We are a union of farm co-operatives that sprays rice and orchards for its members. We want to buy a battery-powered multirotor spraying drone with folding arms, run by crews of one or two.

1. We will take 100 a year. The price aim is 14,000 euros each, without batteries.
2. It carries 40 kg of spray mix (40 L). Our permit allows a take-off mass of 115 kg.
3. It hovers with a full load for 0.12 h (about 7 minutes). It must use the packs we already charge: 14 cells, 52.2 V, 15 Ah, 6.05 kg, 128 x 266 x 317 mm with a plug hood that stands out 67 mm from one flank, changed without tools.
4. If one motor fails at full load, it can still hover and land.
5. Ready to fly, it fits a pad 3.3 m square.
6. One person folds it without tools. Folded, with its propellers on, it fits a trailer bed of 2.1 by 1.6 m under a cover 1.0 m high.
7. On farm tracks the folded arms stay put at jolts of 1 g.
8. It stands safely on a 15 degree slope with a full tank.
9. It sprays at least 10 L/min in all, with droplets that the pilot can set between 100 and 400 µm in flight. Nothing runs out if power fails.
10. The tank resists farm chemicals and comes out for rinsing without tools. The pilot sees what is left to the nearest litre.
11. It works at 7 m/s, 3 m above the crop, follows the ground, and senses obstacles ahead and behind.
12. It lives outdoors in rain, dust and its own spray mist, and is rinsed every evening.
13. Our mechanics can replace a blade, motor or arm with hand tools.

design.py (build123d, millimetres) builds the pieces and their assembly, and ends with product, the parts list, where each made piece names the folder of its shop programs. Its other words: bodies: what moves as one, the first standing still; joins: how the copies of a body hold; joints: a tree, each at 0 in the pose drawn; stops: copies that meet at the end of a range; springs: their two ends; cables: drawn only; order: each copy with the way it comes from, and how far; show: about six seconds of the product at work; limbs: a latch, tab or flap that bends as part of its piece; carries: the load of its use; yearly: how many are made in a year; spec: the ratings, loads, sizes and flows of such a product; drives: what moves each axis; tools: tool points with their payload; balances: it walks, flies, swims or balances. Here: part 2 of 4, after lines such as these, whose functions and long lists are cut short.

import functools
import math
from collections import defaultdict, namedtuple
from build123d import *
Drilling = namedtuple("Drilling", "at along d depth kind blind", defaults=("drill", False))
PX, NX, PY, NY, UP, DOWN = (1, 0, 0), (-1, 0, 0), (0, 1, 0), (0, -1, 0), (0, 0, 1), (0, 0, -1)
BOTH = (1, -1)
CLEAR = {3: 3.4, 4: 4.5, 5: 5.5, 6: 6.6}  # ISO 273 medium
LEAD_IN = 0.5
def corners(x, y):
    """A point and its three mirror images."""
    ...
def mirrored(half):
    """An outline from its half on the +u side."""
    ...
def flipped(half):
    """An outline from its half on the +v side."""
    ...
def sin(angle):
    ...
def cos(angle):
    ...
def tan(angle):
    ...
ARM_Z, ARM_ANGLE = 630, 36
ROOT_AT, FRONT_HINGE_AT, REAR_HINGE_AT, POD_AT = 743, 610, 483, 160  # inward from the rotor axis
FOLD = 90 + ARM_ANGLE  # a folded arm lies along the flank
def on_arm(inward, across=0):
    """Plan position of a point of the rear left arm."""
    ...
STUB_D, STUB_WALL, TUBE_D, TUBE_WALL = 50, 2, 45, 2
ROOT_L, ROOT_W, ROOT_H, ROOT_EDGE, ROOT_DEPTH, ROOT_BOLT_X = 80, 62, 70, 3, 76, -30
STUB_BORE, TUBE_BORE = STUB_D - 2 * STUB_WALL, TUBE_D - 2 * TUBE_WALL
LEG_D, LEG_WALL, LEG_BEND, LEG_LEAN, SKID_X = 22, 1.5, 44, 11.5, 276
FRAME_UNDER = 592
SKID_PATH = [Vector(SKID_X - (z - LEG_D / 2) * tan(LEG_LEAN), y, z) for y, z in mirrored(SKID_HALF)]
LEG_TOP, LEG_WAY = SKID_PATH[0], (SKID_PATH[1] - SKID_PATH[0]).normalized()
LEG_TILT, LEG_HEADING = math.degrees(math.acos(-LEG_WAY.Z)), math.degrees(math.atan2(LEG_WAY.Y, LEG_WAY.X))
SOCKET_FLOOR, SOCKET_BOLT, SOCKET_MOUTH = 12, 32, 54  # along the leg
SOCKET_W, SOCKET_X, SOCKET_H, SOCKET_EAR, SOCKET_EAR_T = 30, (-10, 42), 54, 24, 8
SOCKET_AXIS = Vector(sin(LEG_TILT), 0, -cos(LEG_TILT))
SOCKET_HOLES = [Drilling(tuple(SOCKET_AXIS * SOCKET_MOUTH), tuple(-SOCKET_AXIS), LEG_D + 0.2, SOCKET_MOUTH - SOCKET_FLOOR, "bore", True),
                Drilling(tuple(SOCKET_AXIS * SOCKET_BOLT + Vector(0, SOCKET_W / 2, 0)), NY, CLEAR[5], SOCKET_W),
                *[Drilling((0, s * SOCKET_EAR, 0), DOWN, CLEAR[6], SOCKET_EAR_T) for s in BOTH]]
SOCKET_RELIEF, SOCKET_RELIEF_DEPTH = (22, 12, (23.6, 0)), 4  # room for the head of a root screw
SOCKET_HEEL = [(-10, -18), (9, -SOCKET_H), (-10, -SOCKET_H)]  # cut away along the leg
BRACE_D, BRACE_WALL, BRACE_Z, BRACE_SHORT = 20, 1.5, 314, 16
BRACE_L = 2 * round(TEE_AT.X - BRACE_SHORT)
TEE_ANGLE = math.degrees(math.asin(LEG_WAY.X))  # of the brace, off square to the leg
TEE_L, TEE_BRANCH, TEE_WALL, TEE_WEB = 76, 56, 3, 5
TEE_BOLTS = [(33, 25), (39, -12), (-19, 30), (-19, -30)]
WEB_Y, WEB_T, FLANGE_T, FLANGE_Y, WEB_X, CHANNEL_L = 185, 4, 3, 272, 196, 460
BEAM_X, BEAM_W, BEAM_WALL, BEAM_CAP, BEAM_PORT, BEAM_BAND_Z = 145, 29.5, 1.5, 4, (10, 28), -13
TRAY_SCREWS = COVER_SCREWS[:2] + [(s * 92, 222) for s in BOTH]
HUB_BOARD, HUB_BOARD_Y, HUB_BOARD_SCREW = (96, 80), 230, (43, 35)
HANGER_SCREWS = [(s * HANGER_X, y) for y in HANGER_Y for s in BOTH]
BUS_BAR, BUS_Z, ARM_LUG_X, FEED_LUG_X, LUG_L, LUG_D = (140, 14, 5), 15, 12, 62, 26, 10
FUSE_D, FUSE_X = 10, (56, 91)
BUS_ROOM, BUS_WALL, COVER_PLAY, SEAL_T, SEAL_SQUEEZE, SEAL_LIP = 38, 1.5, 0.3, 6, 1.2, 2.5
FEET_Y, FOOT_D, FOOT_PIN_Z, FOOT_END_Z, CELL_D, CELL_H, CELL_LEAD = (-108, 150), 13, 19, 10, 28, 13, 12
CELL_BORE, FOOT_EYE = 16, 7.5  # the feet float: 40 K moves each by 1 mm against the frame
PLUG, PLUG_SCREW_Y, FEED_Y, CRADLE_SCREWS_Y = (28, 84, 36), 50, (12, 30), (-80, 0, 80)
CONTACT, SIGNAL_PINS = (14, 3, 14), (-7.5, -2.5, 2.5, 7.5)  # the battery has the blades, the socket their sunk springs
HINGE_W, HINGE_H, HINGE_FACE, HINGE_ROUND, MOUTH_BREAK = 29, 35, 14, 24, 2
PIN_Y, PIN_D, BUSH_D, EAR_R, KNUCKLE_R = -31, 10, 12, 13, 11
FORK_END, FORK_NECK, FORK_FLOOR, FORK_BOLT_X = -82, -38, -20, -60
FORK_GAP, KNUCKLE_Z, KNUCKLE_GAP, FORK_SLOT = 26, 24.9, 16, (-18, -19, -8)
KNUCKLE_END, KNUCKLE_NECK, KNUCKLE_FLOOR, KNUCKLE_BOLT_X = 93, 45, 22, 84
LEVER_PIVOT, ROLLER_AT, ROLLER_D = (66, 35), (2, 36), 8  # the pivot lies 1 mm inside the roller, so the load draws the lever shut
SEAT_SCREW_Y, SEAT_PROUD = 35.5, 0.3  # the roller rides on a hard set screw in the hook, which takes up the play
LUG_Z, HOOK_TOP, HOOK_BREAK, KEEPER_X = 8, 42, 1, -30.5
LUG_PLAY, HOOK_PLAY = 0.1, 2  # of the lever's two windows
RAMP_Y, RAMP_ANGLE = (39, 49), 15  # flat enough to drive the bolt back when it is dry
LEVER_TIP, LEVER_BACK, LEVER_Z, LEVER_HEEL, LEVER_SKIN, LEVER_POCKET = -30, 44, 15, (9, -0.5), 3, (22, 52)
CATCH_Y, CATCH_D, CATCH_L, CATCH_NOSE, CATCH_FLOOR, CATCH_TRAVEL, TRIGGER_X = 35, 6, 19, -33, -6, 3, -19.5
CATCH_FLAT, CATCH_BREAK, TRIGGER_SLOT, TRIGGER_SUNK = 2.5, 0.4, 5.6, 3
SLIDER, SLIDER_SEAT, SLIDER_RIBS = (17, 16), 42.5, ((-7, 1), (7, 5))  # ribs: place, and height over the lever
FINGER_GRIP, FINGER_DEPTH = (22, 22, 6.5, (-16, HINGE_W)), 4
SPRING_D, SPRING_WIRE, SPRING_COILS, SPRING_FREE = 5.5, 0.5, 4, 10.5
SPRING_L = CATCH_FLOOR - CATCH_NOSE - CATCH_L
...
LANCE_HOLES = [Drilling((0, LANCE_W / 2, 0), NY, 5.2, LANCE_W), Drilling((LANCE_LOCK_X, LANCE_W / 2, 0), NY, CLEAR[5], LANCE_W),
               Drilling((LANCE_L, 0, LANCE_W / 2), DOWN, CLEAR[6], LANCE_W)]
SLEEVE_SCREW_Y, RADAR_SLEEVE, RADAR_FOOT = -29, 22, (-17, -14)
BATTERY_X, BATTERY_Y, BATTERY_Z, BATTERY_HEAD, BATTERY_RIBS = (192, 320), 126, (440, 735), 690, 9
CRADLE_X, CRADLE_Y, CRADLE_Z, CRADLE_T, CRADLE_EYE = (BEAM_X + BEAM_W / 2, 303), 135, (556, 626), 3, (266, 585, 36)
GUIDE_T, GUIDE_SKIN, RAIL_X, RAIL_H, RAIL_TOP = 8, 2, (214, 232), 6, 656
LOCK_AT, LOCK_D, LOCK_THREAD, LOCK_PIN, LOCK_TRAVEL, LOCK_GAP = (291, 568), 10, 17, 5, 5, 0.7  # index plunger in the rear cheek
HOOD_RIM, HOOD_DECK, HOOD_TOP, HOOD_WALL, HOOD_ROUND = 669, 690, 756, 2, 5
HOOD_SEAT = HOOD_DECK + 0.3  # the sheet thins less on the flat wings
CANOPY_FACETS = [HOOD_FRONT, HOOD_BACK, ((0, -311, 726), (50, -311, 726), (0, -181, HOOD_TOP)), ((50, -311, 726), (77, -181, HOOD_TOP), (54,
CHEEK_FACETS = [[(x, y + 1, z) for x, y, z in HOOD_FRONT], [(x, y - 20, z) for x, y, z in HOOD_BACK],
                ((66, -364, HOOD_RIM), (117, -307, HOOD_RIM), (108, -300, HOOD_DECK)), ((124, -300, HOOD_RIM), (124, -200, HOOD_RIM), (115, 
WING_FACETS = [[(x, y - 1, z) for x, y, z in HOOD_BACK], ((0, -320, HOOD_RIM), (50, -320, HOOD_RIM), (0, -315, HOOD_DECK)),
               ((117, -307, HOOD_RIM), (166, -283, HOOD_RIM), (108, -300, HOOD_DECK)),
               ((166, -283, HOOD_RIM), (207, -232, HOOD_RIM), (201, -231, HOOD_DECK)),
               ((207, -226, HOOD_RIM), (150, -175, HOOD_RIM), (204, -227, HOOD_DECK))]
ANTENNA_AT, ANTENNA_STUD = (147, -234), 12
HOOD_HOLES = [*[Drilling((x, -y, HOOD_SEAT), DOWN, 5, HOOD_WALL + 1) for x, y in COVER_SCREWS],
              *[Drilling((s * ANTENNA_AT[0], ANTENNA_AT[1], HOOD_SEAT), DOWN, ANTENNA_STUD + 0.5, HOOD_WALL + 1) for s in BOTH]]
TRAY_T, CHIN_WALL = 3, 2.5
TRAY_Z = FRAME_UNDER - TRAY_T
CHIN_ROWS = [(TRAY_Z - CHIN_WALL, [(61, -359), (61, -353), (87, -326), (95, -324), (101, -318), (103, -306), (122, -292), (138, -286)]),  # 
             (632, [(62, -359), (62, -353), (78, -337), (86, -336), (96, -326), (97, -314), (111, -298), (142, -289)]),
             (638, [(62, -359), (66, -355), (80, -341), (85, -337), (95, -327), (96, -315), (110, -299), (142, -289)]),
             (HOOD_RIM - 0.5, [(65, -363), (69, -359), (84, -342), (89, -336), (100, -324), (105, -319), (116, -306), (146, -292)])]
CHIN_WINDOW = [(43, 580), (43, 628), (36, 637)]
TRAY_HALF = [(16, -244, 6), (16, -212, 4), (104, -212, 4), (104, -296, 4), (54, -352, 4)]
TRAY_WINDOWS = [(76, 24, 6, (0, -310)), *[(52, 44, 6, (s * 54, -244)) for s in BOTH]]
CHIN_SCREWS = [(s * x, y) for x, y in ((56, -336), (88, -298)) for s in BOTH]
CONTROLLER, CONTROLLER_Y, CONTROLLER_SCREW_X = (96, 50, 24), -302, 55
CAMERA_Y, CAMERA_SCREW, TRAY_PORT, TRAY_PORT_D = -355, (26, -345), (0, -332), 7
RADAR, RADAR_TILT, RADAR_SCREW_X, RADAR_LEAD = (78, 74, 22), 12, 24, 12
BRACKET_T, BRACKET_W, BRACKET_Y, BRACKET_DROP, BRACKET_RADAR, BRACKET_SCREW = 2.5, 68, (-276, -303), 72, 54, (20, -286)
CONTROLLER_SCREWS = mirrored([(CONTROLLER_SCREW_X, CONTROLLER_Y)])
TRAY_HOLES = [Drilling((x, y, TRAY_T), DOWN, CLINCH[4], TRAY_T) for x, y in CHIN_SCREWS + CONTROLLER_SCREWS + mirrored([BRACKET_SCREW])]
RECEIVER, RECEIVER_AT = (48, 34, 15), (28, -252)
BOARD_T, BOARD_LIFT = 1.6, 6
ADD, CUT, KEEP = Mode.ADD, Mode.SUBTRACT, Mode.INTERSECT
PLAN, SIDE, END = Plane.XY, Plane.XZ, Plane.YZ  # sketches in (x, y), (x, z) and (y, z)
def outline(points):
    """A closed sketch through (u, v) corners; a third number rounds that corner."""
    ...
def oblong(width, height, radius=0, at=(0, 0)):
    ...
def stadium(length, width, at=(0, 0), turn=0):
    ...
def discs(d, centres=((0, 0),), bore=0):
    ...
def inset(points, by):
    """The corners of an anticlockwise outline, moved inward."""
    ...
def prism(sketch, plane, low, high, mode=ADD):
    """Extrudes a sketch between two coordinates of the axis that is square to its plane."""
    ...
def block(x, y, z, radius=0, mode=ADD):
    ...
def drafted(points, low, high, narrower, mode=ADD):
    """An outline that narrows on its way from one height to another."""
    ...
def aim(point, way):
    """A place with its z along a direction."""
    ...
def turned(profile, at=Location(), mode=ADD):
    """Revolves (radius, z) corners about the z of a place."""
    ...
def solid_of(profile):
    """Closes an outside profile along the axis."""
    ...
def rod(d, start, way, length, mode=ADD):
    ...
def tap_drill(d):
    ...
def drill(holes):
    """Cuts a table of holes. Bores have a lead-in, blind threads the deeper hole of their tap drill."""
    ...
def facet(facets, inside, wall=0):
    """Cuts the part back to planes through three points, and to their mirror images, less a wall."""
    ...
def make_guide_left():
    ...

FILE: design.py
def other_hand(piece, plane):
    with BuildPart() as twin:
        add(piece)
        mirror(about=plane, mode=Mode.REPLACE)
    return twin.part


def make_guide_right():
    return other_hand(make_guide_left(), SIDE)


# ======== Landing gear ========
def skid_corners():
    """The skid's centre line from the floor of one socket to the floor of the other."""
    start = LEG_TOP + LEG_WAY * (SOCKET_FLOOR + 0.2)
    return [start, *SKID_PATH[1:-1], Vector(start.X, -start.Y, start.Z)]


def skid_holes():
    at, across = LEG_TOP + LEG_WAY * SOCKET_BOLT, Vector(-sin(LEG_HEADING), cos(LEG_HEADING), 0)
    mouth = at - across * (LEG_D / 2)
    return [Drilling((mouth.X, end * mouth.Y, mouth.Z), (across.X, end * across.Y, 0), CLEAR[5], LEG_D) for end in BOTH]


def make_skid():
    with BuildPart() as skid:
        with BuildLine() as path:
            FilletPolyline(*skid_corners(), radius=LEG_BEND)
        with BuildSketch(Plane(origin=skid_corners()[0], z_dir=LEG_WAY)):
            Circle(LEG_D / 2)
            Circle(LEG_D / 2 - LEG_WALL, mode=CUT)
        sweep(path=path.wire())
        drill(skid_holes())
    return skid.part


def make_leg_socket():
    with BuildPart() as socket:
        with BuildSketch() as foot:
            add(stadium(SOCKET_X[1] - SOCKET_X[0], SOCKET_W, (sum(SOCKET_X) / 2, 0)))
            SlotCenterToCenter(2 * SOCKET_EAR, 22, rotation=90)
            fillet([v for v in foot.vertices() if abs(v.X - 11) < 0.01 and abs(v.Y) < SOCKET_EAR - 1], 7)
        extrude(amount=-SOCKET_EAR_T)
        prism(stadium(SOCKET_X[1] - SOCKET_X[0], SOCKET_W, (sum(SOCKET_X) / 2, 0)), PLAN, -SOCKET_H, 0)
        prism(stadium(*SOCKET_RELIEF, 90), PLAN, -SOCKET_RELIEF_DEPTH, 0, CUT)
        prism(outline(SOCKET_HEEL), SIDE, -SOCKET_W, SOCKET_W, CUT)
        split(bisect_by=Plane(origin=SOCKET_AXIS * SOCKET_MOUTH, z_dir=-SOCKET_AXIS))
        drill(SOCKET_HOLES)
    return socket.part


def make_brace():
    with BuildPart() as brace:
        prism(discs(BRACE_D, bore=BRACE_D - 2 * BRACE_WALL), END, -BRACE_L / 2, BRACE_L / 2)
    return brace.part


def make_brace_tee():
    """Slit sleeves for the leg (along y) and for the brace."""
    branch = Vector(cos(TEE_ANGLE), sin(TEE_ANGLE), 0)
    with BuildPart() as tee:
        rod(LEG_D + 2 * TEE_WALL, (0, -TEE_L / 2, 0), PY, TEE_L)
        rod(BRACE_D + 2 * TEE_WALL, (0, 0, 0), branch, TEE_BRANCH)
        prism(outline([(0, -36), (15, -36), (45, -16, 5), (38, 30, 5), (15, 36), (0, 36)]), PLAN, -TEE_WEB, TEE_WEB)
        for x, y in TEE_BOLTS[2:]:
            prism(stadium(24, 12, (x + 6, y)), PLAN, -TEE_WEB, TEE_WEB)
        drill([*[Drilling((0, end * TEE_L / 2, 0), (0, -end, 0), LEG_D, TEE_L / 2, "bore") for end in BOTH],
               Drilling(branch * TEE_BRANCH, -branch, BRACE_D, TEE_BRANCH - BRACE_SHORT + 1, "bore")])
        for x in ((-TEE_L, 0), (BRACE_SHORT, TEE_L)):
            block(x, (-TEE_L, TEE_L), (-SLIT / 2, SLIT / 2), mode=CUT)
        prism(discs(CLEAR[4], TEE_BOLTS), PLAN, -TEE_WEB, TEE_WEB, CUT)
    return tee.part


# ======== Folding arms ========
def stub_ends(hinge_at):
    """Both ends of a stub, from the hinge pin."""
    return hinge_at - ROOT_AT - ROOT_DEPTH, FORK_FLOOR


def stub_holes(hinge_at):
    return [Drilling((x, STUB_D / 2, 0), NY, CLEAR[6], STUB_D) for x in (hinge_at - ROOT_AT + ROOT_BOLT_X, FORK_BOLT_X)]


def stub(hinge_at):
    with BuildPart() as tube:
        prism(discs(STUB_D, bore=STUB_BORE), END, *stub_ends(hinge_at))
        drill(stub_holes(hinge_at))
    return tube.part


def make_front_stub():
    return stub(FRONT_HINGE_AT)


def make_rear_stub():
    return stub(REAR_HINGE_AT)


def arm_tube(hinge_at):
    with BuildPart() as tube:
        prism(discs(TUBE_D, bore=TUBE_BORE), END, KNUCKLE_FLOOR - hinge_at, MOUNT_X[1])
        prism(discs(CLEAR[6], [(KNUCKLE_BOLT_X - hinge_at, 0)]), SIDE, -TUBE_D, TUBE_D, CUT)
        prism(discs(CLEAR[5], [(x, 0) for x in MOUNT_BOLTS_X]), SIDE, -TUBE_D, TUBE_D, CUT)
        prism(discs(LEAD_WAY, [(side * LEAD_X - POD_AT, 0) for side in BOTH]), PLAN, -TUBE_D, TUBE_D, CUT)
        prism(discs(WIRE_WAY, [(WIRE_X, 0)]), PLAN, -TUBE_D, TUBE_D, CUT)
    return tube.part


def make_front_arm_tube():
    return arm_tube(FRONT_HINGE_AT)


def make_rear_arm_tube():
    return arm_tube(REAR_HINGE_AT)


def hinge_head(plan):
    """The thick end of a hinge half: its plan, rounded along the latch side."""
    prism(outline(plan), PLAN, -HINGE_H, HINGE_H)
    prism(outline(flipped([(HINGE_W, HINGE_H, HINGE_ROUND), (2 * PIN_Y, HINGE_H)])), END, FORK_END, KNUCKLE_END, KEEP)


def cable_mouth(d, into):
    """Breaks the edge over which the harness bends."""
    turned(solid_of([(d / 2 + MOUTH_BREAK, 0), (d / 2 - 1, MOUTH_BREAK + 1)]), aim((HINGE_FACE, 0, 0), into), CUT)


def make_hinge_fork():
    ear, hook = PIN_Y - EAR_R, ROLLER_AT[0] + ROLLER_D / 2 + SEAT_PROUD
    with BuildPart() as fork:
        hinge_head([(FORK_NECK, HINGE_W), (FORK_NECK, -HINGE_W), (FORK_NECK + 3, -HINGE_W, 11), (-4, ear, EAR_R), (HINGE_FACE, ear, HINGE_FACE + 0.5), (HINGE_FACE, HINGE_W)])
        prism(oblong(2 * HINGE_W, 2 * HINGE_H, 28), END, FORK_END, FORK_NECK)
        prism(outline(flipped([(HINGE_FACE, HINGE_H), (-26, HINGE_H), (FORK_END, STUB_D / 2 + 3)])), SIDE, ear, HINGE_W, KEEP)
        prism(oblong(50, 2 * FORK_GAP, 5.5, (FORK_SLOT[0] + 25, 0)), SIDE, ear, FORK_SLOT[1], CUT)
        prism(oblong(50, 28, 5.5, (FORK_SLOT[0] + 25, 0)), SIDE, ear, FORK_SLOT[2], CUT)  # lets the cables swing out
        prism(discs(STUB_BORE - 1), END, FORK_END, HINGE_FACE, CUT)
        cable_mouth(STUB_BORE - 1, NX)
        prism(outline([(hook, HINGE_W), (HINGE_FACE, HINGE_W), (HINGE_FACE, HOOK_TOP), (hook + 1.5, HOOK_TOP), (hook, HOOK_TOP - 3)]), PLAN, -LUG_Z, LUG_Z)
        for z in (LUG_Z, -LUG_Z):
            prism(outline([(HOOK_TOP, z), (HOOK_TOP - HOOK_BREAK, z), (HOOK_TOP, z - math.copysign(HOOK_BREAK, z))]), END, hook, HINGE_FACE, CUT)
        (foot, top), lean = RAMP_Y, (RAMP_Y[1] - RAMP_Y[0]) * tan(RAMP_ANGLE)
        prism(outline([(FORK_NECK, HINGE_W), (KEEPER_X, HINGE_W), (KEEPER_X, foot), (KEEPER_X - lean, top), (FORK_NECK, top)]), PLAN, -LUG_Z, LUG_Z)
        drill(FORK_HOLES)
    return fork.part


def make_hinge_knuckle():
    (x, y), r = LEVER_PIVOT, KNUCKLE_R
    with BuildPart() as knuckle:
        hinge_head([(HINGE_FACE, HINGE_W), (HINGE_FACE, -HINGE_W), (KNUCKLE_NECK, -HINGE_W), (KNUCKLE_NECK, HINGE_W)])
        prism(oblong(2 * HINGE_W, 64, 21), END, KNUCKLE_NECK, KNUCKLE_END)
        prism(outline(flipped([(KNUCKLE_END, 32), (86, 32), (81, 27, 9), (52, 27, 9), (22, HINGE_H), (HINGE_FACE, HINGE_H)])), SIDE, -HINGE_W, HINGE_W, KEEP)
        eye = outline([(-r, PIN_Y + r, r - 0.1), (-r, PIN_Y - r, r - 0.1), (3, PIN_Y - r, r), (KNUCKLE_NECK - 3, -HINGE_W, 11), (KNUCKLE_NECK, -HINGE_W), (KNUCKLE_NECK, PIN_Y + r)])
        prism(eye, PLAN, -KNUCKLE_Z, KNUCKLE_Z)
        block((-r, HINGE_FACE), (2 * PIN_Y, 0), (-KNUCKLE_GAP, KNUCKLE_GAP), mode=CUT)
        prism(discs(TUBE_BORE - 2), END, HINGE_FACE, KNUCKLE_END, CUT)
        cable_mouth(TUBE_BORE - 2, PX)
        prism(outline([(x - 6, HINGE_W), (x + 6, HINGE_W), (x + 6, y + 6, 5), (x - 6, y + 6, 5)]), PLAN, -LUG_Z, LUG_Z)
        drill(KNUCKLE_HOLES)
    return knuckle.part


def make_latch_lever():
    (x, y), (heel_x, heel_y) = LEVER_PIVOT, LEVER_HEEL
    trigger = (TRIGGER_X + CATCH_TRAVEL / 2, 0)
    with BuildPart() as lever:
        prism(outline([(LEVER_TIP, HINGE_W), (x, HINGE_W), (x + heel_x, y + heel_y), (x + heel_x, LEVER_BACK, 6), (LEVER_TIP, LEVER_BACK, 3)]), PLAN, -LEVER_Z, LEVER_Z)
        prism(oblong(22, 2 * LUG_Z + HOOK_PLAY, 2.2, (6.5, 0)), SIDE, HINGE_W, LEVER_BACK, CUT)  # for roller and hook
        prism(oblong(30, 2 * LUG_Z + LUG_PLAY, 2.2, (x + 5, 0)), SIDE, HINGE_W, LEVER_BACK, CUT)  # for the pivot lug
        prism(oblong(LEVER_POCKET[1] - LEVER_POCKET[0], 22, 4.5, (sum(LEVER_POCKET) / 2, 0)), SIDE, HINGE_W, LEVER_BACK - LEVER_SKIN, CUT)
        for side in BOTH:  # hollows for the fingers that pull it open
            prism(oblong(*FINGER_GRIP), PLAN, *sorted((side * LEVER_Z, side * (LEVER_Z - FINGER_DEPTH))), CUT)
        recess = (LEVER_TIP - 5, TRIGGER_X + SLIDER[0] / 2 + CATCH_TRAVEL + 0.5)
        prism(oblong(recess[1] - recess[0], SLIDER[1] + 1, 4.5, (sum(recess) / 2, 0)), SIDE, LEVER_BACK - TRIGGER_SUNK, LEVER_BACK, CUT)
        prism(stadium(TRIGGER_SLOT + CATCH_TRAVEL, TRIGGER_SLOT, trigger), SIDE, CATCH_Y, LEVER_BACK, CUT)
        drill(LEVER_HOLES)
    return lever.part


def make_catch_slider():
    """A thumb piece on the catch bolt; the keeper stands as high as its ridge, and wards off knocks."""
    (length, width), under = SLIDER, LEVER_BACK - TRIGGER_SUNK + 0.4
    with BuildPart() as slider:
        block((-length / 2, length / 2), (under, LEVER_BACK), (-width / 2, width / 2))
        for x, high in SLIDER_RIBS:
            block((x - 1.5, x + 1.5), (under, LEVER_BACK + high), (-width / 2, width / 2), 0.8)
        prism(oblong(length, width, 4), SIDE, under, RAMP_Y[1], KEEP)
        prism(discs(TRIGGER_SLOT - 0.1), SIDE, CATCH_Y + CATCH_FLAT, under)
        prism(discs(3.2), SIDE, CATCH_Y, LEVER_BACK, CUT)
        prism(discs(6), SIDE, SLIDER_SEAT, LEVER_BACK, CUT)
    return slider.part


def make_latch_roller():
    with BuildPart() as roller:
        turned(solid_of(ROLLER_PROFILE))
        prism(discs(ROLLER_BORE), PLAN, 0, ROLLER_L, CUT)
    return roller.part


def make_catch_bolt():
    with BuildPart() as bolt:
        turned(solid_of(CATCH_PROFILE))
        block((CATCH_FLAT, CATCH_D), (-CATCH_D, CATCH_D), (0, 10), mode=CUT)  # the trigger's seat
        drill(CATCH_HOLES)
    return bolt.part


def make_catch_spring():
    with BuildPart() as spring:
        prism(discs(SPRING_D, bore=SPRING_D - 2 * SPRING_WIRE), PLAN, 0, SPRING_L)
    return spring.part


def make_hinge_pin():
    groove, width, start = PIN_GROOVE
    with BuildPart() as pin:
        turned(solid_of(PIN_PROFILE))
        prism(discs(2 * PIN_D, bore=groove), PLAN, start, start + width, CUT)
    return pin.part


def collar_core():
    """What the mould's slide leaves open in the clip's collar. The slit stays bridged until the seat is bored."""
    start, length = CLIP_X + CLIP_W / 2 + 0.5, 100
    r, grow = STUB_D / 2 - CLIP_BORE_STOCK, length * tan(CLIP_DRAFT)
    with BuildPart() as core:
        turned(solid_of([(r, 0), (r + grow, length)]), aim((start, 0, 0), NX))
        loft([END.offset(start - k * length) * oblong(20 + 2 * k * grow, SLIT + 2 * k * grow, 0, (STUB_D / 2 + 9.9, 0)) for k in (0, 1)], ruled=True)
        block((start - length, start - CLIP_W - 5), (0, STUB_D), (-5, 5))
    return core.part


def parted(points, height, mode=ADD):
    """An outline with draft both ways from z = 0."""
    narrow = outline(inset(points, height * tan(CLIP_DRAFT)))
    loft([Pos(0, 0, -height) * narrow, outline(points), Pos(0, 0, height) * narrow], ruled=True, mode=mode)


def clip_arm_moulding():
    """A collar for the stub, and an arm of H section out to where the folded tube comes to rest."""
    def plan(width, heel):
        back = Vector(-sin(FOLD), -cos(FOLD))
        heels = [(CLIP_SEAT * Pos(side * width / 2, heel)).position for side in BOTH]
        knees = [p + back * ((CLIP_X - side * width / 2 - p.X) / back.X) for p, side in zip(heels, BOTH)]
        return [(CLIP_X - width / 2, -20), *[(p.X, p.Y) for p in (knees[0], *heels, knees[1])], (CLIP_X + width / 2, -20)]

    core = collar_core()
    with BuildPart() as arm:
        parted(plan(CLIP_ARM_W, CLIP_HEEL), CLIP_ARM_Z)
        for side in BOTH:
            drafted(plan(CLIP_ARM_W - 2 * CLIP_WALL, 0), side * CLIP_WALL / 2, side * CLIP_ARM_Z, -0.2, CUT)
        prism(CLIP_SEAT * discs(CLEAR[4], [(0, CLIP_SCREW_Y)]), PLAN, -CLIP_WALL, CLIP_WALL, CUT)
        with BuildPart():
            prism(discs(STUB_D + 2 * CLIP_WALL), END, CLIP_X - CLIP_W, CLIP_X + CLIP_W)
            parted([(CLIP_X + x, y) for x, y in corners(CLIP_W / 2, STUB_D)], STUB_D, KEEP)
        for x, y in CLIP_BOLTS:
            parted([(x + u, y - 10 + v) for u, v in corners(CLIP_WALL / 2, 10)], CLIP_EAR_Z - 2)
            turned(solid_of([(4.1, CLIP_EAR_Z), (4.4, 0), (4.1, -CLIP_EAR_Z)]), Pos(x, y))
            turned(solid_of([(2.45, CLIP_EAR_Z), (2.15, 0), (2.45, -CLIP_EAR_Z)]), Pos(x, y), CUT)
        add(core, mode=CUT)
    return arm.part


def make_clip_arm():
    moulding = clip_arm_moulding()
    with BuildPart() as arm:
        add(moulding)
        prism(discs(STUB_D), END, CLIP_X - CLIP_W, CLIP_X + CLIP_W, CUT)
    return arm.part


def make_stowing_clip():
    """Its jaws spring over the tube of the folded arm; its forked tail straddles the web of the clip arm."""
    seat, half, tail = TUBE_D / 2, CLIP_JAW_W / 2, CLIP_ARM_W / 2 - CLIP_WALL - 0.3
    lip_y, lip_z = -seat * cos(CLIP_WRAP), seat * sin(CLIP_WRAP)
    with BuildPart() as clip:
        prism(discs(TUBE_D + 2 * CLIP_JAW_T), END, -half, half)
        prism(outline(flipped([(-seat, CLIP_NECK + 8), (CLIP_HEEL, CLIP_NECK, CLIP_BLEND), (CLIP_SCREW_Y - 7, CLIP_NECK)])), END, -tail, tail)
        for side in BOTH:  # flared lips
            prism(outline([(lip_y + y, side * (lip_z + z)) for y, z in ((0, 0), (12, 4.5), (11, 6.5), (-3, 6))]), END, -half, half)
        prism(outline(flipped([(lip_y + 24, lip_z + 9), (lip_y, lip_z)])), END, -half, half, CUT)
        block((-half, half), (CLIP_SCREW_Y - 7, CLIP_HEEL + 0.3), (-CLIP_WALL / 2, CLIP_WALL / 2), mode=CUT)
        prism(discs(TUBE_D), END, -half, half, CUT)
        prism(discs(CLEAR[4], [(0, CLIP_SCREW_Y)]), PLAN, -CLIP_NECK, CLIP_NECK, CUT)
    return clip.part


def make_motor_mount():
    slot = TONGUE_W / 2 + 0.03
    quarter = [(MOUNT_W, 9, 6), (MOUNT_NECK, 24, 11), (MOUNT_NECK, MOUNT_H, 2), (slot + LEAD_IN, MOUNT_H), (slot, MOUNT_H - LEAD_IN), (slot, TONGUE_Z)]
    with BuildPart() as mount:
        prism(outline(flipped(mirrored(quarter))), END, *MOUNT_X)
        drill(MOUNT_HOLES)
    return mount.part


def make_motor_pedestal():
    with BuildPart() as pedestal:
        prism(discs(PEDESTAL_D), PLAN, MOTOR_Z - PEDESTAL_T, MOTOR_Z)
        prism(oblong(2 * PEDESTAL_D, PEDESTAL_W), PLAN, 0, MOTOR_Z, KEEP)
        fillet([edge for edge in pedestal.edges().filter_by(Axis.Z) if abs(edge.center().Y) > 1], 4)
        block(MOUNT_X, (-TONGUE_W / 2, TONGUE_W / 2), (TONGUE_Z, MOTOR_Z - PEDESTAL_T), 5)
        drill(PEDESTAL_HOLES)
    return pedestal.part


# ======== Motors ========
def make_motor_base():
    with BuildPart() as base:
        turned([*BASE_PROFILE, *SPIGOT_PROFILE[::-1], *LOWER_SEAT, *UPPER_SEAT[::-1]])
        with BuildSketch():  # ways for the phase wires, and air inlets under the windings
            for count, r, angle in ((4, KIDNEY_R, KIDNEY_ANGLE), (AIR_SLOTS, AIR_SLOT_R, AIR_SLOT_ANGLE)):
                for k in range(count):
                    SlotArc(Edge.make_circle(r, start_angle=-angle / 2, end_angle=angle / 2).rotate(Axis.Z, 360 * k / count), KIDNEY_W)
        extrude(amount=BASE_H, mode=CUT)
        drill(BASE_HOLES)
    return base.part


def make_motor_bell():
    r = BEARING[0] / 2
    with BuildPart() as bell:
        turned([*BELL_OUTSIDE, *BELL_INSIDE, (r, BASE_H), (r, BELL_H - LEAD_IN), (r + LEAD_IN, BELL_H)])
        for inner, outer, floor in BELL_POCKETS:
            prism(discs(2 * outer, bore=2 * inner), PLAN, BASE_H, floor, CUT)
        prism(discs(BELL_HEAD_ROOM, [(side * PIVOT_X, 0) for side in BOTH]), PLAN, BASE_H, BELL_H, CUT)
        with BuildSketch(PLAN.offset(VENT_Z)):
            with PolarLocations(BELL_D / 2 + VENT_CUTTER / 2 - VENT_DEPTH, VENTS):
                Circle(VENT_CUTTER / 2)
        extrude(amount=VENT_H, mode=CUT)
        drill(BELL_HOLES)
    return bell.part


def make_motor_shaft():
    groove, width, top = SHAFT_GROOVE
    with BuildPart() as shaft:
        turned(solid_of(SHAFT_PROFILE))
        prism(discs(BEARING[1], bore=groove), PLAN, top - width, top, CUT)
        prism(discs(SHAFT_HOLLOW[0]), PLAN, SHAFT_PROFILE[0][1], SHAFT_HOLLOW[1], CUT)
    return shaft.part


def make_bearing_spacer():
    return ring(*SPACER)


def make_motor_stator():
    r = STATOR_D / 2
    with BuildPart() as stator:
        with BuildSketch(PLAN.offset(STATOR_Z)):  # laminations: yoke and pole shoes
            Circle(r)
            Circle(r - 2.5, mode=CUT)
            with PolarLocations(r, SLOTS, 180 / SLOTS):
                Rectangle(8, 2.5, mode=CUT)
            Circle(STATOR_BORE / 2 + 6)
            Circle(STATOR_BORE / 2, mode=CUT)
        extrude(amount=STATOR_H)
        with BuildSketch(PLAN.offset(STATOR_Z - 3)):  # wound teeth
            with PolarLocations(r - 10.5, SLOTS):
                Rectangle(17, 9.5)
        extrude(amount=STATOR_H + 6)
        block((-r + 16, WIRE_X + 4), (-7, 7), (BASE_H + 0.5, BASE_H + 3.5))  # phase terminals
    return stator.part


def make_motor_rotor():
    inner = STATOR_D / 2 + AIR_GAP
    with BuildPart() as rotor:
        with BuildSketch(PLAN.offset(YOKE_Z)):
            Circle(YOKE_D / 2 - 0.03)
            Circle(inner + 2.9, mode=CUT)
            with PolarLocations(inner + 1.5, POLES):
                Rectangle(3, 11)
        extrude(amount=BASE_H - YOKE_Z)
    return rotor.part


# ======== Propellers ========
def make_propeller_hub():
    with BuildPart() as hub:
        prism(stadium(2 * PIVOT_X + HUB_W, HUB_W), PLAN, 0, HUB_T)
        prism(oblong(2 * HUB_BLOCK, HUB_W), PLAN, HUB_T, HUB_H)
        prism(oblong(HUB_WINDOW, HUB_W), PLAN, HUB_T, HUB_H, CUT)
        drill(HUB_HOLES)
    return hub.part


def make_hub_plate():
    with BuildPart() as plate:
        prism(stadium(2 * PIVOT_X + HUB_W, HUB_W), PLAN, 0, PLATE_T)
        prism(discs(20, [(side * PIVOT_X, 0) for side in BOTH]), PLAN, PLATE_T, PLATE_BOSS)
        drill(PLATE_HOLES)
    return plate.part

def aerofoil(x, lead, chord, pitch, thick, rise, depth=1):
    """A flat-bottomed section with a narrow upright land at both edges, where the mould parts; with less depth, its middle layer."""
    def point(share, above):
        y = lead - share * chord * cos(pitch)
        return y, rise + y * tan(pitch) + above

    belly = max(0.1, 0.5 - (x - BLADE_ROWS[0][0]) / 200)  # share of the thickness under the chord
    neck = max(0, (NECK_END - x) / (NECK_END - BLADE_ROWS[0][0]))
    shape = [(s + neck * (u - s), t + neck * (v - t)) for (s, t), (u, v) in zip(WING_SHAPE, NECK_SHAPE)]
    bulge = thick - BLADE_EDGE
    upper, lower = ([point(s, t * bulge * (0.5 - belly) + side * depth * (BLADE_EDGE + t * bulge) / 2) for s, t in shape] for side in BOTH)
    with BuildSketch(END.offset(x)) as section:
        with BuildLine():
            for skin in (upper, lower):
                add(Edge.make_spline([Vector(p) for p in skin], parameters=[0, 0.14, 0.36, 0.68, 1]))
            Line(upper[0], lower[0])
            Line(upper[-1], lower[-1])
        make_face()
    return section.sketch


@functools.cache
def blade_skin():
    r = HUB_W / 2
    with BuildPart() as skin:
        loft([aerofoil(*row) for row in BLADE_ROWS])
        for side in BOTH:
            drafted([(-r, -r, r - 2), (SHANK_L, -r, 2), (SHANK_L, r, 2), (-r, r, r - 2)], 0, side * EYE_T / 2, 0.1)
    return skin.part


@functools.cache
def core_web():
    r = HUB_W / 2 - CORE_INSET
    with BuildPart() as web:
        loft([aerofoil(*row, CORE_SHARE) for row in BLADE_ROWS])
        prism(outline(CORE_PLAN), PLAN, -HUB_W, HUB_W, KEEP)
        prism(outline(flipped([(SHANK_L - CORE_INSET, r, 1), (-r, r, r - 2)])), PLAN, -CORE_SHARE * EYE_T / 2, CORE_SHARE * EYE_T / 2)
    return web.part


def core_pips(mode=ADD):
    for x, _, _, pitch, thick, rise in BLADE_ROWS[PIP_ROWS]:
        for y in PIPS_Y:
            turned(solid_of([(PIP_R - 0.2, thick), (PIP_R, 0), (PIP_R - 0.2, -thick)]), Pos(x, y, rise + y * tan(pitch) + thick / 3), mode)


@functools.cache
def make_blade_core_ccw():
    web, skin = core_web(), blade_skin()
    with BuildPart() as core:
        add(web)
        core_pips()
        add(skin, mode=KEEP)
        prism(discs(EYE_BUSH), PLAN, -EYE_T, EYE_T, CUT)
    return core.part


def make_blade_core_cw():
    return other_hand(make_blade_core_ccw(), SIDE)


@functools.cache
def make_blade_ccw():
    web, skin = core_web(), blade_skin()
    with BuildPart() as blade:
        add(skin)
        prism(discs(EYE_BUSH), PLAN, -EYE_T, EYE_T, CUT)
        add(web, mode=CUT)
        core_pips(CUT)
    return blade.part


def make_blade_cw():
    return other_hand(make_blade_ccw(), SIDE)


def make_blade_bush():
    return ring(EYE_BUSH, EYE_BORE, EYE_BUSH_L)


# ======== Controller pods ========
def make_pod_clamp():
    r, ear = TUBE_D / 2 + 4.5, POD_CLAMP_SCREW_Y + 5.5
    with BuildPart() as clamp:
        prism(outline(flipped([(ear, POD_CLAMP_EAR, 1), (r - 3, POD_CLAMP_EAR), (r - 3, SINK_Z, 2), (-POD_CLAMP_W, SINK_Z, 2), (-r, 10, 8)])), END, -POD_CLAMP_T / 2, POD_CLAMP_T / 2)
        drill(POD_CLAMP_HOLES)
        block((-POD_CLAMP_T, POD_CLAMP_T), (0, ear), (-SLIT / 2, SLIT / 2), mode=CUT)
    return clamp.part


def sink_section():
    """(x, z) corners of the finned extrusion, with a screw port near each end."""
    x, z = SINK_PORT
    port = [(x - 4, SINK_Z), (x - 4, z - 2), (x - 2, z - 4), (x + 2, z - 4), (x + 4, z - 2), (x + 4, SINK_Z), (POD_L / 2, SINK_Z), (POD_L / 2, SINK_Z + SINK_T)]
    fin = [(-FIN_T / 2, SINK_Z), (-FIN_T / 2, SINK_Z - FIN_H), (FIN_T / 2, SINK_Z - FIN_H), (FIN_T / 2, SINK_Z)]
    return [((k - (FINS - 1) / 2) * FIN_PITCH + u, v) for k in range(FINS) for u, v in fin] + mirrored(port)


def make_heat_sink():
    with BuildPart() as sink:
        prism(outline(sink_section()), SIDE, -POD_W / 2, POD_W / 2)
        prism(discs(tap_drill(4), mirrored([SINK_PORT])), SIDE, -POD_W / 2, POD_W / 2, CUT)
        drill(SINK_HOLES)
    return sink.part


def lid_skin(wall=0):
    """The lid as a solid; with a wall, the room inside it."""
    rim = [(x, y, 7) for x, y in corners(POD_L / 2, POD_W / 2 - 0.3)]
    with BuildPart() as skin:
        drafted(inset(rim, wall), 0, LID_H - wall, (LID_H - wall) * tan(3))
        chamfer(skin.edges().group_by(Axis.Z)[-1], 3 - 0.6 * wall)
        for side in BOTH:  # a well for the screw at each end
            well = [(side * (LID_NOTCH + 15) + x, y, 5) for x, y in corners(15, 8)]
            drafted(inset(well, -wall), LID_WALL - wall, LID_H, -1, CUT)
    return skin.part


def make_controller_lid():
    outside, room = lid_skin(), lid_skin(LID_WALL)
    with BuildPart() as lid:
        add(outside)
        add(room, mode=CUT)
        prism(discs(CLEAR[5], mirrored([(POD_CLAMP_X, 0)])), PLAN, 0, LID_WALL, CUT)
    return lid.part


def guard_skin():
    """The guard's outside as a solid: x along the arm, z outward from the heat sinks' edges."""
    with BuildPart() as skin:
        drafted(flipped(GUARD_HALF), 0, GUARD_WALL, 0.1)
        drafted(flipped(GUARD_PANEL), GUARD_WALL, GUARD_WALL + GUARD_RISE, GUARD_RISE)
        for x, y in flipped([(x, GUARD_RIB_Z) for x in GUARD_RIBS]):
            drafted([(x + u, y + v) for u, v in corners(0.9, 5.5)], GUARD_WALL, GUARD_WALL + 2.5, 0.2)
    return skin.part


def make_controller_guard():
    outside, top = guard_skin(), GUARD_WALL + GUARD_RISE
    with BuildPart() as guard:
        add(outside)
        drafted(inset(flipped(GUARD_PANEL), 0.9), 0, GUARD_RISE, GUARD_RISE, CUT)
        drafted(flipped(GUARD_WINDOW), GUARD_RISE, top, 0.15, CUT)
        for side in BOTH:
            for k in range(FINS - 1):
                vent = [((k - FINS / 2 + 1) * FIN_PITCH + x, side * GUARD_VENT_Z + y) for x, y in corners(GUARD_VENT[0] / 2, GUARD_VENT[1] / 2)]
                drafted(vent, GUARD_RISE, top, 0.15, CUT)
            bridge = [(sum(BRIDGE_X) / 2 + x, side * (BRIDGE_Z - 1.3) + y) for x, y in corners((BRIDGE_X[1] - BRIDGE_X[0]) / 2, 1.3)]
            drafted(bridge, 0, 0.3 - POD_W / 2, 0.35)  # meets the other guard's over the lid
        prism(discs(CLEAR[4], corners(*SINK_PORT)), PLAN, 0, GUARD_WALL, CUT)
    return guard.part


# ======== Tank ========
@functools.cache
def tank_core():
    """The tank less its edge radius: both faces of the wall are grown from it."""
    with BuildPart() as core:
        prism(outline(inset(mirrored(TANK_BODY), TANK_ROUND)), PLAN, TANK_FLOOR + TANK_ROUND, TANK_SHOULDER + 2 * TANK_ROUND)
        facet([SHOULDER_FACET], (0, 0, ARM_Z), TANK_ROUND)
        prism(outline(inset(mirrored(TANK_HEAD), TANK_ROUND)), PLAN, TANK_SEAT + TANK_ROUND, TANK_TOP - TANK_ROUND)
        facet(TANK_FACETS, (0, 0, ARM_Z), TANK_ROUND)
        prism(outline(inset(mirrored(ROOF_GROOVE), -TANK_ROUND)), SIDE, -300, 300, CUT)
    return core.part


def tank_skin(wall=0):
    core = tank_core()
    with BuildPart() as skin:
        add(core)
        offset(amount=TANK_ROUND - wall, kind=Kind.ARC)
    return skin.part


def tank_holes():
    return [*[Drilling((side * NECK_X, NECK_Y, NECK_Z), (-side * NECK_WAY.X, -NECK_WAY.Y, -NECK_WAY.Z), FILL_D, TANK_WALL + 1) for side in BOTH],
            Drilling((0, OUTLET_Y, TANK_FLOOR), UP, OUTLET_D, TANK_WALL + 1)]


def tank_room():
    """The inside; the melt rounds the edges where body and head meet."""
    inside = tank_skin(TANK_WALL)
    with BuildPart() as room:
        add(inside)
        with BuildPart():
            loft([Pos(0, 0, TANK_SEAT + z) * outline(inset(mirrored(TANK_BODY), wall)) for wall, z in TANK_EDGE], ruled=True)
            prism(outline(inset(mirrored(TANK_HEAD), TANK_WALL + 1)), PLAN, TANK_FLOOR, TANK_SHOULDER, KEEP)
    return room.part


def make_tank():
    outside, room = tank_skin(), tank_room()
    with BuildPart() as tank:
        add(outside)
        drill(tank_holes())
        add(room, mode=CUT)
    return tank.part


def make_filler_neck():
    relief, width, top = NECK_RELIEF
    with BuildPart() as neck:
        turned([*NECK_OUTSIDE, *NECK_INSIDE[::-1]])
        prism(discs(CAP_D, bore=relief), PLAN, top - width, top, CUT)
    return neck.part


def cap_skin():
    r = NECK_D / 2 + CAP_WALL
    with BuildPart() as skin:
        turned([(0, 0), (r - 0.1, 0), (r - 0.8, CAP_H, 3), (CAP_DISH_D / 2, CAP_H, 2), (CAP_DISH_D / 2 - 6, CAP_H - CAP_DISH, 2), (0, CAP_H - CAP_DISH)])
        drafted(corners(CAP_DISH_D / 2 + 0.5, 1.3), CAP_H - CAP_DISH, CAP_H - 1, 0.3)  # finger bar
        for k in range(CAP_RIBS):
            c, s = cos(360 * k / CAP_RIBS), sin(360 * k / CAP_RIBS)
            rib = [(r - 1.5, -1.6), (CAP_D / 2, -1.4), (CAP_D / 2, 1.4), (r - 1.5, 1.6)]
            drafted([(u * c - v * s, u * s + v * c) for u, v in rib], 0, CAP_H - 3.5, 0.4)
    return skin.part


def make_filler_cap():
    outside, under, dish = cap_skin(), CAP_H - CAP_WALL, CAP_DISH_D / 2 + 1.7
    with BuildPart() as cap:
        add(outside)
        turned([(0, 0), (NECK_D / 2, 0), (NECK_D / 2, under), (dish, under), (dish - 6, under - CAP_DISH, 4), (0, under - CAP_DISH)], mode=CUT)
        prism(discs(CAP_RELIEF[0], bore=NECK_BORE), PLAN, under - CAP_RELIEF[1], under, CUT)
        prism(discs(CAP_VENT, [(0, CAP_VENT_Y)]), PLAN, under - CAP_DISH, CAP_H, CUT)
    return cap.part


def make_cap_gasket():
    with BuildPart() as gasket:
        prism(discs(GASKET[0], bore=GASKET[1]), PLAN, 0, GASKET[2])
    return gasket.part


def make_tank_foot():
    with BuildPart() as foot:
        turned(solid_of(FOOT_PROFILE))
        drill(FOOT_HOLES)
    return foot.part


def make_tank_outlet():
    with BuildPart() as outlet:
        turned(solid_of(OUTLET_PROFILE))
        prism(discs(OUTLET_THREAD), PLAN, 0, OUTLET_H, CUT)
    return outlet.part


# ======== Spray gear ========
def make_pump_plate():
    """A channel, y upward and z rearward, with an ear folded out from the top of each cheek."""
    half, t, (low, high), (near, far) = PLATE_W / 2, PLATE_SHEET, PLATE_Z, PLATE_EAR
    with BuildPart() as plate:
        prism(outline(mirrored([(half, 0, 2 * t), (half, far), (half - t, far), (half - t, t, t)])), SIDE, low, high)
        prism(outline([(low, 0), (high, 0), (high, far), (low, PLATE_CHEEK)]), END, -half, half, KEEP)
        ear = [(half, high), (half, FRAME_UNDER - t, t), (PLATE_EAR_X, FRAME_UNDER - t), (PLATE_EAR_X, FRAME_UNDER), (half - t, FRAME_UNDER, 2 * t), (half - t, high)]
        for side in BOTH:
            prism(outline([(side * x, *rest) for x, *rest in ear]), PLAN, near, far)
        prism(discs(CLEAR[4] + 0.5, [(x, y - PLATE_Y) for x, y in HANGER_SCREWS]), SIDE, high, FRAME_UNDER, CUT)
        for window in PUMP_PLATE_WINDOWS:
            prism(oblong(*window), PLAN, 0, t, CUT)
        drill(PUMP_PLATE_HOLES)
    return plate.part


def spray_rim():
    return oblong(SPRAY_ROOM[0] + 2 * SPRAY_RIM, SPRAY_ROOM[1] + 2 * SPRAY_RIM, 3 + SPRAY_RIM)


def make_spray_board_cover():
    """Its ears seat on the plate, and its rim squeezes the gasket."""
    (width, height, deep), wall, rim = SPRAY_COVER, SPRAY_COVER_WALL, GASKET[2] - GASKET_SQUEEZE
    mouth, half, ears = (-SPRAY_ROOM[1] / 2 - SPRAY_RIM, -SPRAY_ROOM[1] / 2), LEAD_SEAL[0] / 2, mirrored([(SPRAY_COVER_SCREW_X, 0)])
    with BuildPart() as cover:
        prism(oblong(width, height, 3 + wall), PLAN, rim, deep)
        prism(spray_rim(), PLAN, rim, SPRAY_EAR)
        prism(stadium(2 * SPRAY_COVER_SCREW_X + 14, 20), PLAN, rim, SPRAY_EAR)
        prism(discs(10, ears), PLAN, 0, rim)
        block((-half - wall, half + wall), mouth, (rim, LEAD_SEAL[1] + wall))
        prism(oblong(*SPRAY_ROOM, 3), PLAN, 0, deep - wall, CUT)
        block((-half, half), mouth, (0, LEAD_SEAL[1]), mode=CUT)
        prism(discs(CLEAR[4], ears), PLAN, 0, SPRAY_EAR, CUT)
    return cover.part


def make_cover_gasket():
    with BuildPart() as gasket:
        prism(spray_rim(), PLAN, 0, GASKET[2])
        prism(oblong(*SPRAY_ROOM, 3), PLAN, 0, GASKET[2], CUT)
    return gasket.part


def make_lead_seal():
    """y from the pump plate."""
    half = LEAD_SEAL[0] / 2 + SEAL_SQUEEZE
    with BuildPart() as seal:
        block((-half, half), (GASKET[2] - GASKET_SQUEEZE, LEAD_SEAL[1] + SEAL_SQUEEZE), (0, SPRAY_RIM))
        drill(LEAD_SEAL_HOLES)
    return seal.part


def make_spray_lance():
    with BuildPart() as lance:
        prism(oblong(LANCE_W, LANCE_W, LANCE_EDGE), END, -LANCE_END, LANCE_L + LANCE_END)
        prism(oblong(LANCE_W - 2 * LANCE_WALL, LANCE_W - 2 * LANCE_WALL), END, -LANCE_END, LANCE_L + LANCE_END, CUT)
        drill(LANCE_HOLES)
    return lance.part


def brace_clamp(length, screws_x):
    """A slit sleeve round the brace, with an ear for each screw."""
    prism(discs(BRACE_D + 2 * TEE_WALL), END, -length / 2, length / 2)
    for x in screws_x:
        block((x - 7, x + 7), (SLEEVE_SCREW_Y - 6, 0), (-TEE_WEB, TEE_WEB), 5)
    prism(discs(BRACE_D), END, -length, length, CUT)
    block((-length, length), (2 * SLEEVE_SCREW_Y, 0), (-SLIT / 2, SLIT / 2), mode=CUT)
    prism(discs(CLEAR[4], [(x, SLEEVE_SCREW_Y) for x in screws_x]), PLAN, -TEE_WEB, TEE_WEB, CUT)


def lance_fork():
    """About the pivot, x along the working lance. The slot's floor and back are its stops; a pocket holds the plunger's nut."""
    half, boss = LANCE_W / 2, LANCE_SLOT + LOCK_THREAD
    back = [(k * cos(LANCE_SWING) - half * sin(LANCE_SWING), k * sin(LANCE_SWING) + half * cos(LANCE_SWING)) for k in (50, 0)]
    with BuildPart() as fork:
        prism(outline(LANCE_FORK), SIDE, -LANCE_CHEEK, LANCE_CHEEK)
        block((LANCE_LOCK_X - 12, LANCE_LOCK_X + 12), (0, boss), (LANCE_FORK[2][1], LANCE_FORK[3][1]))
        prism(outline([(0, -half), (50, -half), (50, 50), *back]), SIDE, -LANCE_SLOT, LANCE_SLOT, CUT)
        prism(discs(2 * math.hypot(LANCE_END, half) + 2), SIDE, -LANCE_SLOT, LANCE_SLOT, CUT)
        prism(discs(5.2), SIDE, -boss, boss, CUT)
        prism(discs(LOCK_D + 0.3, [(LANCE_LOCK_X, 0)]), SIDE, 0, boss, CUT)
        block((LANCE_LOCK_X - 9.6, LANCE_LOCK_X + 12), (boss - LOCK_D - 0.3, boss - LOCK_D / 2), (-8.2, 8.2), mode=CUT)
    return fork.part


def make_lance_bracket_left():
    fork = lance_fork()
    with BuildPart() as bracket:
        add(Pos(0, 0, LANCE_RISE) * Rot(0, 0, LANCE_HEADING) * fork)
        brace_clamp(LANCE_SLEEVE, LANCE_SCREWS_X)
    return bracket.part


def make_lance_bracket_right():
    return other_hand(make_lance_bracket_left(), END)


def make_radar_clamp():
    with BuildPart() as clamp:
        prism(stadium(2 * RADAR_SCREW_X + 14, 20), PLAN, *RADAR_FOOT)
        prism(oblong(RADAR_SLEEVE, 14), PLAN, RADAR_FOOT[1], 0)
        prism(discs(CLEAR[4], mirrored([(RADAR_SCREW_X, 0)])), PLAN, *RADAR_FOOT, CUT)
        brace_clamp(RADAR_SLEEVE, [0])
    return clamp.part


def circuit_board(size, screw):
    with BuildPart() as board:
        prism(oblong(*size), PLAN, 0, BOARD_T)
        prism(discs(3.2, corners(*screw)), PLAN, 0, BOARD_T, CUT)
    return board.part


def make_spray_board():
    return circuit_board(SPRAY_BOARD, SPRAY_BOARD_SCREW)


def make_hub_board():
    return circuit_board(HUB_BOARD, HUB_BOARD_SCREW)


# ======== Nose ========
def hood_skin(wall=0, rim=HOOD_RIM):
    """Canopy, cheeks and wings as one solid; with a wall, the room inside."""
    with BuildPart() as skin:
        for facets, top in ((CANOPY_FACETS, HOOD_TOP + 10), (CHEEK_FACETS, HOOD_DECK - 1), (WING_FACETS, HOOD_DECK if wall else HOOD_SEAT)):
            with BuildPart():
                block((-250, 250), (-420, -150), (rim - HOOD_ROUND, top - HOOD_ROUND))
                facet(facets, (0, -250, HOOD_RIM), HOOD_ROUND)
                offset(amount=HOOD_ROUND - wall, kind=Kind.ARC)
                split(bisect_by=PLAN.offset(rim))
    return skin.part


def make_nose_hood():
    outside, room = hood_skin(), hood_skin(HOOD_WALL)
    with BuildPart() as hood:
        add(outside)
        add(room, mode=CUT)
        drill(HOOD_HOLES)
    return hood.part


def make_nose_chin():
    rows = [(z, mirrored([*half, (half[-1][0] + 8, half[-1][1] + 3), (half[-1][0] + 8, -250)])) for z, half in CHIN_ROWS]
    behind = [(x, -y) for x, y in (on_arm(ROOT_AT, ROOT_W / 2 + 1), on_arm(ROOT_AT + ROOT_L - 4, ROOT_W / 2 + 1))]
    with BuildPart() as chin:
        loft([Pos(0, 0, z) * outline(row) for z, row in rows], ruled=True)
        with BuildPart(mode=CUT):
            loft([Pos(0, 0, z) * outline(inset(row, CHIN_WALL)) for z, row in rows], ruled=True)
            split(bisect_by=PLAN.offset(TRAY_Z))
        prism(outline(mirrored([(behind[0][0], -WEB_Y), *behind])), PLAN, 0, HOOD_TOP, CUT)  # open toward the frame
        prism(outline(mirrored(CHIN_WINDOW)), SIDE, -400, -WEB_Y, CUT)
        prism(discs(CLEAR[4], CHIN_SCREWS), PLAN, 0, TRAY_Z, CUT)
        for x, y in CONTROLLER_SCREWS:  # slides past the tray's nuts
            prism(stadium(70, 10, (x, y + 30), 90), PLAN, 0, TRAY_Z, CUT)
    return chin.part


def make_nose_tray():
    with BuildPart() as tray:
        prism(outline(mirrored(TRAY_HALF)), PLAN, 0, TRAY_T)
        prism(discs(CLEAR[4], [(x, -y) for x, y in TRAY_SCREWS] + mirrored([CAMERA_SCREW])), PLAN, 0, TRAY_T, CUT)
        prism(discs(TRAY_PORT_D, [TRAY_PORT]), PLAN, 0, TRAY_T, CUT)
        for window in TRAY_WINDOWS:
            prism(oblong(*window), PLAN, 0, TRAY_T, CUT)
        drill(TRAY_HOLES)
    return tray.part


def radar_seat():
    """The front radar's place on its bracket, z along its beam."""
    down = Vector(0, -sin(RADAR_TILT), -cos(RADAR_TILT))
    return Plane(origin=Vector(0, BRACKET_Y[1], 0) + down * BRACKET_RADAR, x_dir=PX, z_dir=(0, -cos(RADAR_TILT), sin(RADAR_TILT))).location


def make_radar_bracket():
    (back, knee), t = BRACKET_Y, BRACKET_T
    tip = (knee - BRACKET_DROP * sin(RADAR_TILT), -BRACKET_DROP * cos(RADAR_TILT))
    with BuildPart() as bracket:
        prism(outline([(back, 0), (knee, 0, 2 * t), tip, (tip[0] + t * cos(RADAR_TILT), tip[1] - t * sin(RADAR_TILT)),
                       (knee + t * tan(45 - RADAR_TILT / 2), -t, t), (back, -t)]), END, -BRACKET_W / 2, BRACKET_W / 2)
        prism(discs(CLEAR[4], mirrored([BRACKET_SCREW])), PLAN, -t, 0, CUT)
        extrude(radar_seat() * discs(CLEAR[4], mirrored([(RADAR_SCREW_X, 0)])), amount=-t, mode=CUT)
    return bracket.part


# ======== Bought units, by their outsides ========
def make_battery():
    (inner, outer), (low, high), end = BATTERY_X, BATTERY_Z, BATTERY_Y
    middle = (inner + outer) / 2
    with BuildPart() as battery:
        block((inner + 4, outer - 5), (-end, end), (low + 4, BATTERY_HEAD), 8)
        for k in range(BATTERY_RIBS):
            y = (k - BATTERY_RIBS // 2) * 25
            prism(outline([(outer - 5, y - 9), (outer - 1, y - 6), (outer - 1, y + 6), (outer - 5, y + 9)]), PLAN, low + 26, BATTERY_HEAD - 22)
        block((outer - 6, outer - 2), (12 - end, end - 12), (BATTERY_HEAD - 20, BATTERY_HEAD))
        prism(discs(8, mirrored([(40, BATTERY_HEAD - 6)])), END, outer - 3, outer)
        block((inner + 2, outer - 2), (-end - 2, end + 2), (BATTERY_HEAD, high - 4), 8)
        for side in BOTH:  # bumpers
            for x in (inner + 17, middle, outer - 17):
                with BuildPart() as bumper:
                    block((x - 17, x + 17), (side * (end - 32), side * (end + 7)), (BATTERY_HEAD - 2, high))
                    chamfer(bumper.edges(), 4)
            for x in (inner + 10, outer - 10):
                block((x - 10, x + 10), (side * (end - 32), side * end), (low, low + 24), 4)
            block((RAIL_X[0] - 0.3, RAIL_X[1] + 0.3), (side * (CRADLE_Y - GUIDE_T - RAIL_H - 0.3), side * CRADLE_Y), (low, RAIL_TOP), mode=CUT)
            rod(LOCK_PIN + 0.6, (LOCK_AT[0], side * end, LOCK_AT[1]), (0, -side, 0), LOCK_TRAVEL + 0.5, CUT)
            for x in (246, 265, 284):  # waffle ribs in the end walls
                for z in (634, 654, 674):
                    block((x - 8, x + 8), (side * (end - 4), side * end), (z - 8, z + 8), mode=CUT)
        prism(outline(mirrored([(45, high + 22, 80), (100, high - 4), (84, high - 4), (42, high + 14, 70)])), END, middle - 2, middle + 24)  # handle
        block((outer - 30, outer - 14), (-45, 20), (high - 6, high), 3, CUT)  # switch and charge lamps
        block((BEAM_X - 20, inner + 4), (-66, 66), (ARM_Z + ROOT_H / 2 + 14, high - 9), 6)  # hood over the plug
        prism(oblong(PLUG[0] + 1, PLUG[1] + 1, 4, (BEAM_X, 0)), PLAN, ARM_Z, ARM_Z + ROOT_H / 2 + PLUG[2], CUT)
        roof = ARM_Z + ROOT_H / 2 + PLUG[2]
        for y in (*FEED_Y, *[-y for y in FEED_Y]):  # dead until the pack's signal pins find the socket
            prism(oblong(*CONTACT[:2], 0, (BEAM_X, y)), PLAN, roof - CONTACT[2], roof)
        prism(discs(2, [(BEAM_X + x, 0) for x in SIGNAL_PINS]), PLAN, roof - CONTACT[2] / 2, roof)
    return battery.part


def make_battery_socket():
    with BuildPart() as socket:
        prism(oblong(*PLUG[:2], 4), PLAN, 0, PLUG[2])
        prism(oblong(PLUG[0], 2 * PLUG_SCREW_Y + 14, 4), PLAN, 0, 4)
        for y in (*FEED_Y, *[-y for y in FEED_Y]):
            prism(oblong(*CONTACT[:2], 0, (0, y)), PLAN, PLUG[2] - CONTACT[2] - 1, PLUG[2], CUT)
        prism(discs(2, [(x, 0) for x in SIGNAL_PINS]), PLAN, PLUG[2] - CONTACT[2], PLUG[2], CUT)
        prism(discs(CLEAR[4], flipped([(0, PLUG_SCREW_Y)])), PLAN, 0, 4, CUT)
    return socket.part


def make_index_plunger_body():
    with BuildPart() as body:
        turned(solid_of([(LOCK_D / 2, 0), (LOCK_D / 2, 0.6 - LOCK_THREAD), (LOCK_D / 2 - 0.6, -LOCK_THREAD)]))
        prism(hexagon(13), PLAN, 0, 6)
        prism(discs(LOCK_PIN + 0.06), PLAN, -LOCK_THREAD, 6, CUT)
    return body.part


def make_index_plunger_pin():
    r, tip = LOCK_PIN / 2, -LOCK_THREAD - LOCK_TRAVEL
    with BuildPart() as pin:
        turned(solid_of([(6, 26.3, 4), (11.5, 19.3, 3), (6.5, 13, 4), (6.5, 6.3), (r, 6.3), (r, tip + 0.4), (r - 0.4, tip)]))
    return pin.part


def make_cable_lug():
    with BuildPart() as lug:
        prism(stadium(22, 13, (4.5, 0)), PLAN, 0, 2)
        rod(LUG_D, (10, 0, LUG_D / 2 + 0.2), PX, LUG_L - 10)
        prism(discs(5.3), PLAN, 0, 2, CUT)
    return lug.part


def make_fuse_holder():
    with BuildPart() as holder:
        prism(oblong(FUSE_D, FUSE_D, 2), END, *FUSE_X)
    return holder.part


def make_speed_controller():
    """Supply and signal at the -x end, the three phases at the other."""
    poles = [k * TERMINAL_PITCH for k in (-1, 0, 1)]
    with BuildPart() as unit:
        prism(oblong(*ESC[:2], 4), PLAN, 0, ESC[2])
        for side in BOTH:
            rod(12, (side * 6.5, -25, ESC[2] + 5), PY, 50)  # link capacitor
            block((side * (TERMINAL_X - 9), side * TERMINAL_X), (-15, 15), (ESC[2], TERMINAL_Z + 5))
            prism(discs(6, [(side * (TERMINAL_X - 4.5), y) for y in poles], 3), PLAN, TERMINAL_Z + 5, TERMINAL_Z + 7)
    return unit.part


def make_flight_controller():
    width, deep, high = CONTROLLER
    with BuildPart() as unit:
        prism(oblong(width, deep, 4), PLAN, 3.5, high)
        prism(stadium(2 * CONTROLLER_SCREW_X + 12, 14), PLAN, 0, 5)
        for k in range(-5, 6):
            block((7 * k - 2, 7 * k + 2), (-deep, 8), (high - 5, high), mode=CUT)
        prism(discs(CLEAR[4], mirrored([(CONTROLLER_SCREW_X, 0)])), PLAN, 0, 5, CUT)
    return unit.part


def make_receiver():
    with BuildPart() as unit:
        prism(oblong(*RECEIVER[:2], 3), PLAN, 0, RECEIVER[2])
        chamfer(unit.edges().group_by(Axis.Z)[-1], 1)
    return unit.part


def make_antenna():
    with BuildPart() as antenna:
        turned(solid_of([(17, 48, 4), (18.5, 16), (22, 13), (23, 0), (ANTENNA_STUD / 2, 0), (ANTENNA_STUD / 2, -14)]))
    return antenna.part


def make_camera():
    with BuildPart() as camera:
        prism(oblong(76, 36, 9, (0, 18)), SIDE, -15, 17)
        chamfer(camera.edges().group_by(Axis.Y)[0], 3)
        prism(discs(20, [(0, 18)], 13), SIDE, -20, -15)
        prism(discs(13, mirrored([(24, 18)])), SIDE, -15, -13, CUT)  # lamps
        prism(discs(4, mirrored([(CAMERA_SCREW[0], CAMERA_SCREW[1] - CAMERA_Y)])), PLAN, 0, 8, CUT)
    return camera.part


def make_radar():
    width, height, deep = RADAR
    with BuildPart() as radar:
        prism(oblong(width, height, 7), PLAN, 0, deep - 8)
        drafted([(x, y, 7) for x, y in corners(width / 2 - 3, height / 2 - 3)], deep - 8, deep, 3)
        prism(discs(4, mirrored([(RADAR_SCREW_X, 0)])), PLAN, 0, 9, CUT)
    return radar.part


def make_load_cell():
    with BuildPart() as cell:
        turned([(CELL_BORE / 2, 0), (CELL_D / 2, 0), (CELL_D / 2, CELL_H - 2), (11, CELL_H - 2), (11, CELL_H), (CELL_BORE / 2, CELL_H)])
    return cell.part


def make_tank_pin():
    with BuildPart() as pin:
        turned(solid_of([(3, 18.5), (3, 2), (4.5, 2), (4.5, 0), (2.5, 0), (2.5, -35.25), (1.75, -36)]))
        prism(stadium(32, 12), PLAN, 2, 15)
        with Locations(*[(side * 2, 0, -30.8) for side in BOTH]):
            Sphere(0.8)
    return pin.part


def make_strainer():
    r = FILL_D / 2 - 2
    with BuildPart() as strainer:
        turned([(0, -70), (r - 10, -70), (r, 0), (NECK_BORE / 2 - 0.5, 0), (NECK_BORE / 2 - 0.5, 2), (r - 1, 2), (r - 11, -69), (0, -69)])
        with BuildSketch(PLAN.offset(-70)):  # the mesh
            with GridLocations(9, 0, 7, 1):
                Rectangle(5, 56)
        extrude(amount=1, mode=CUT)
    return strainer.part
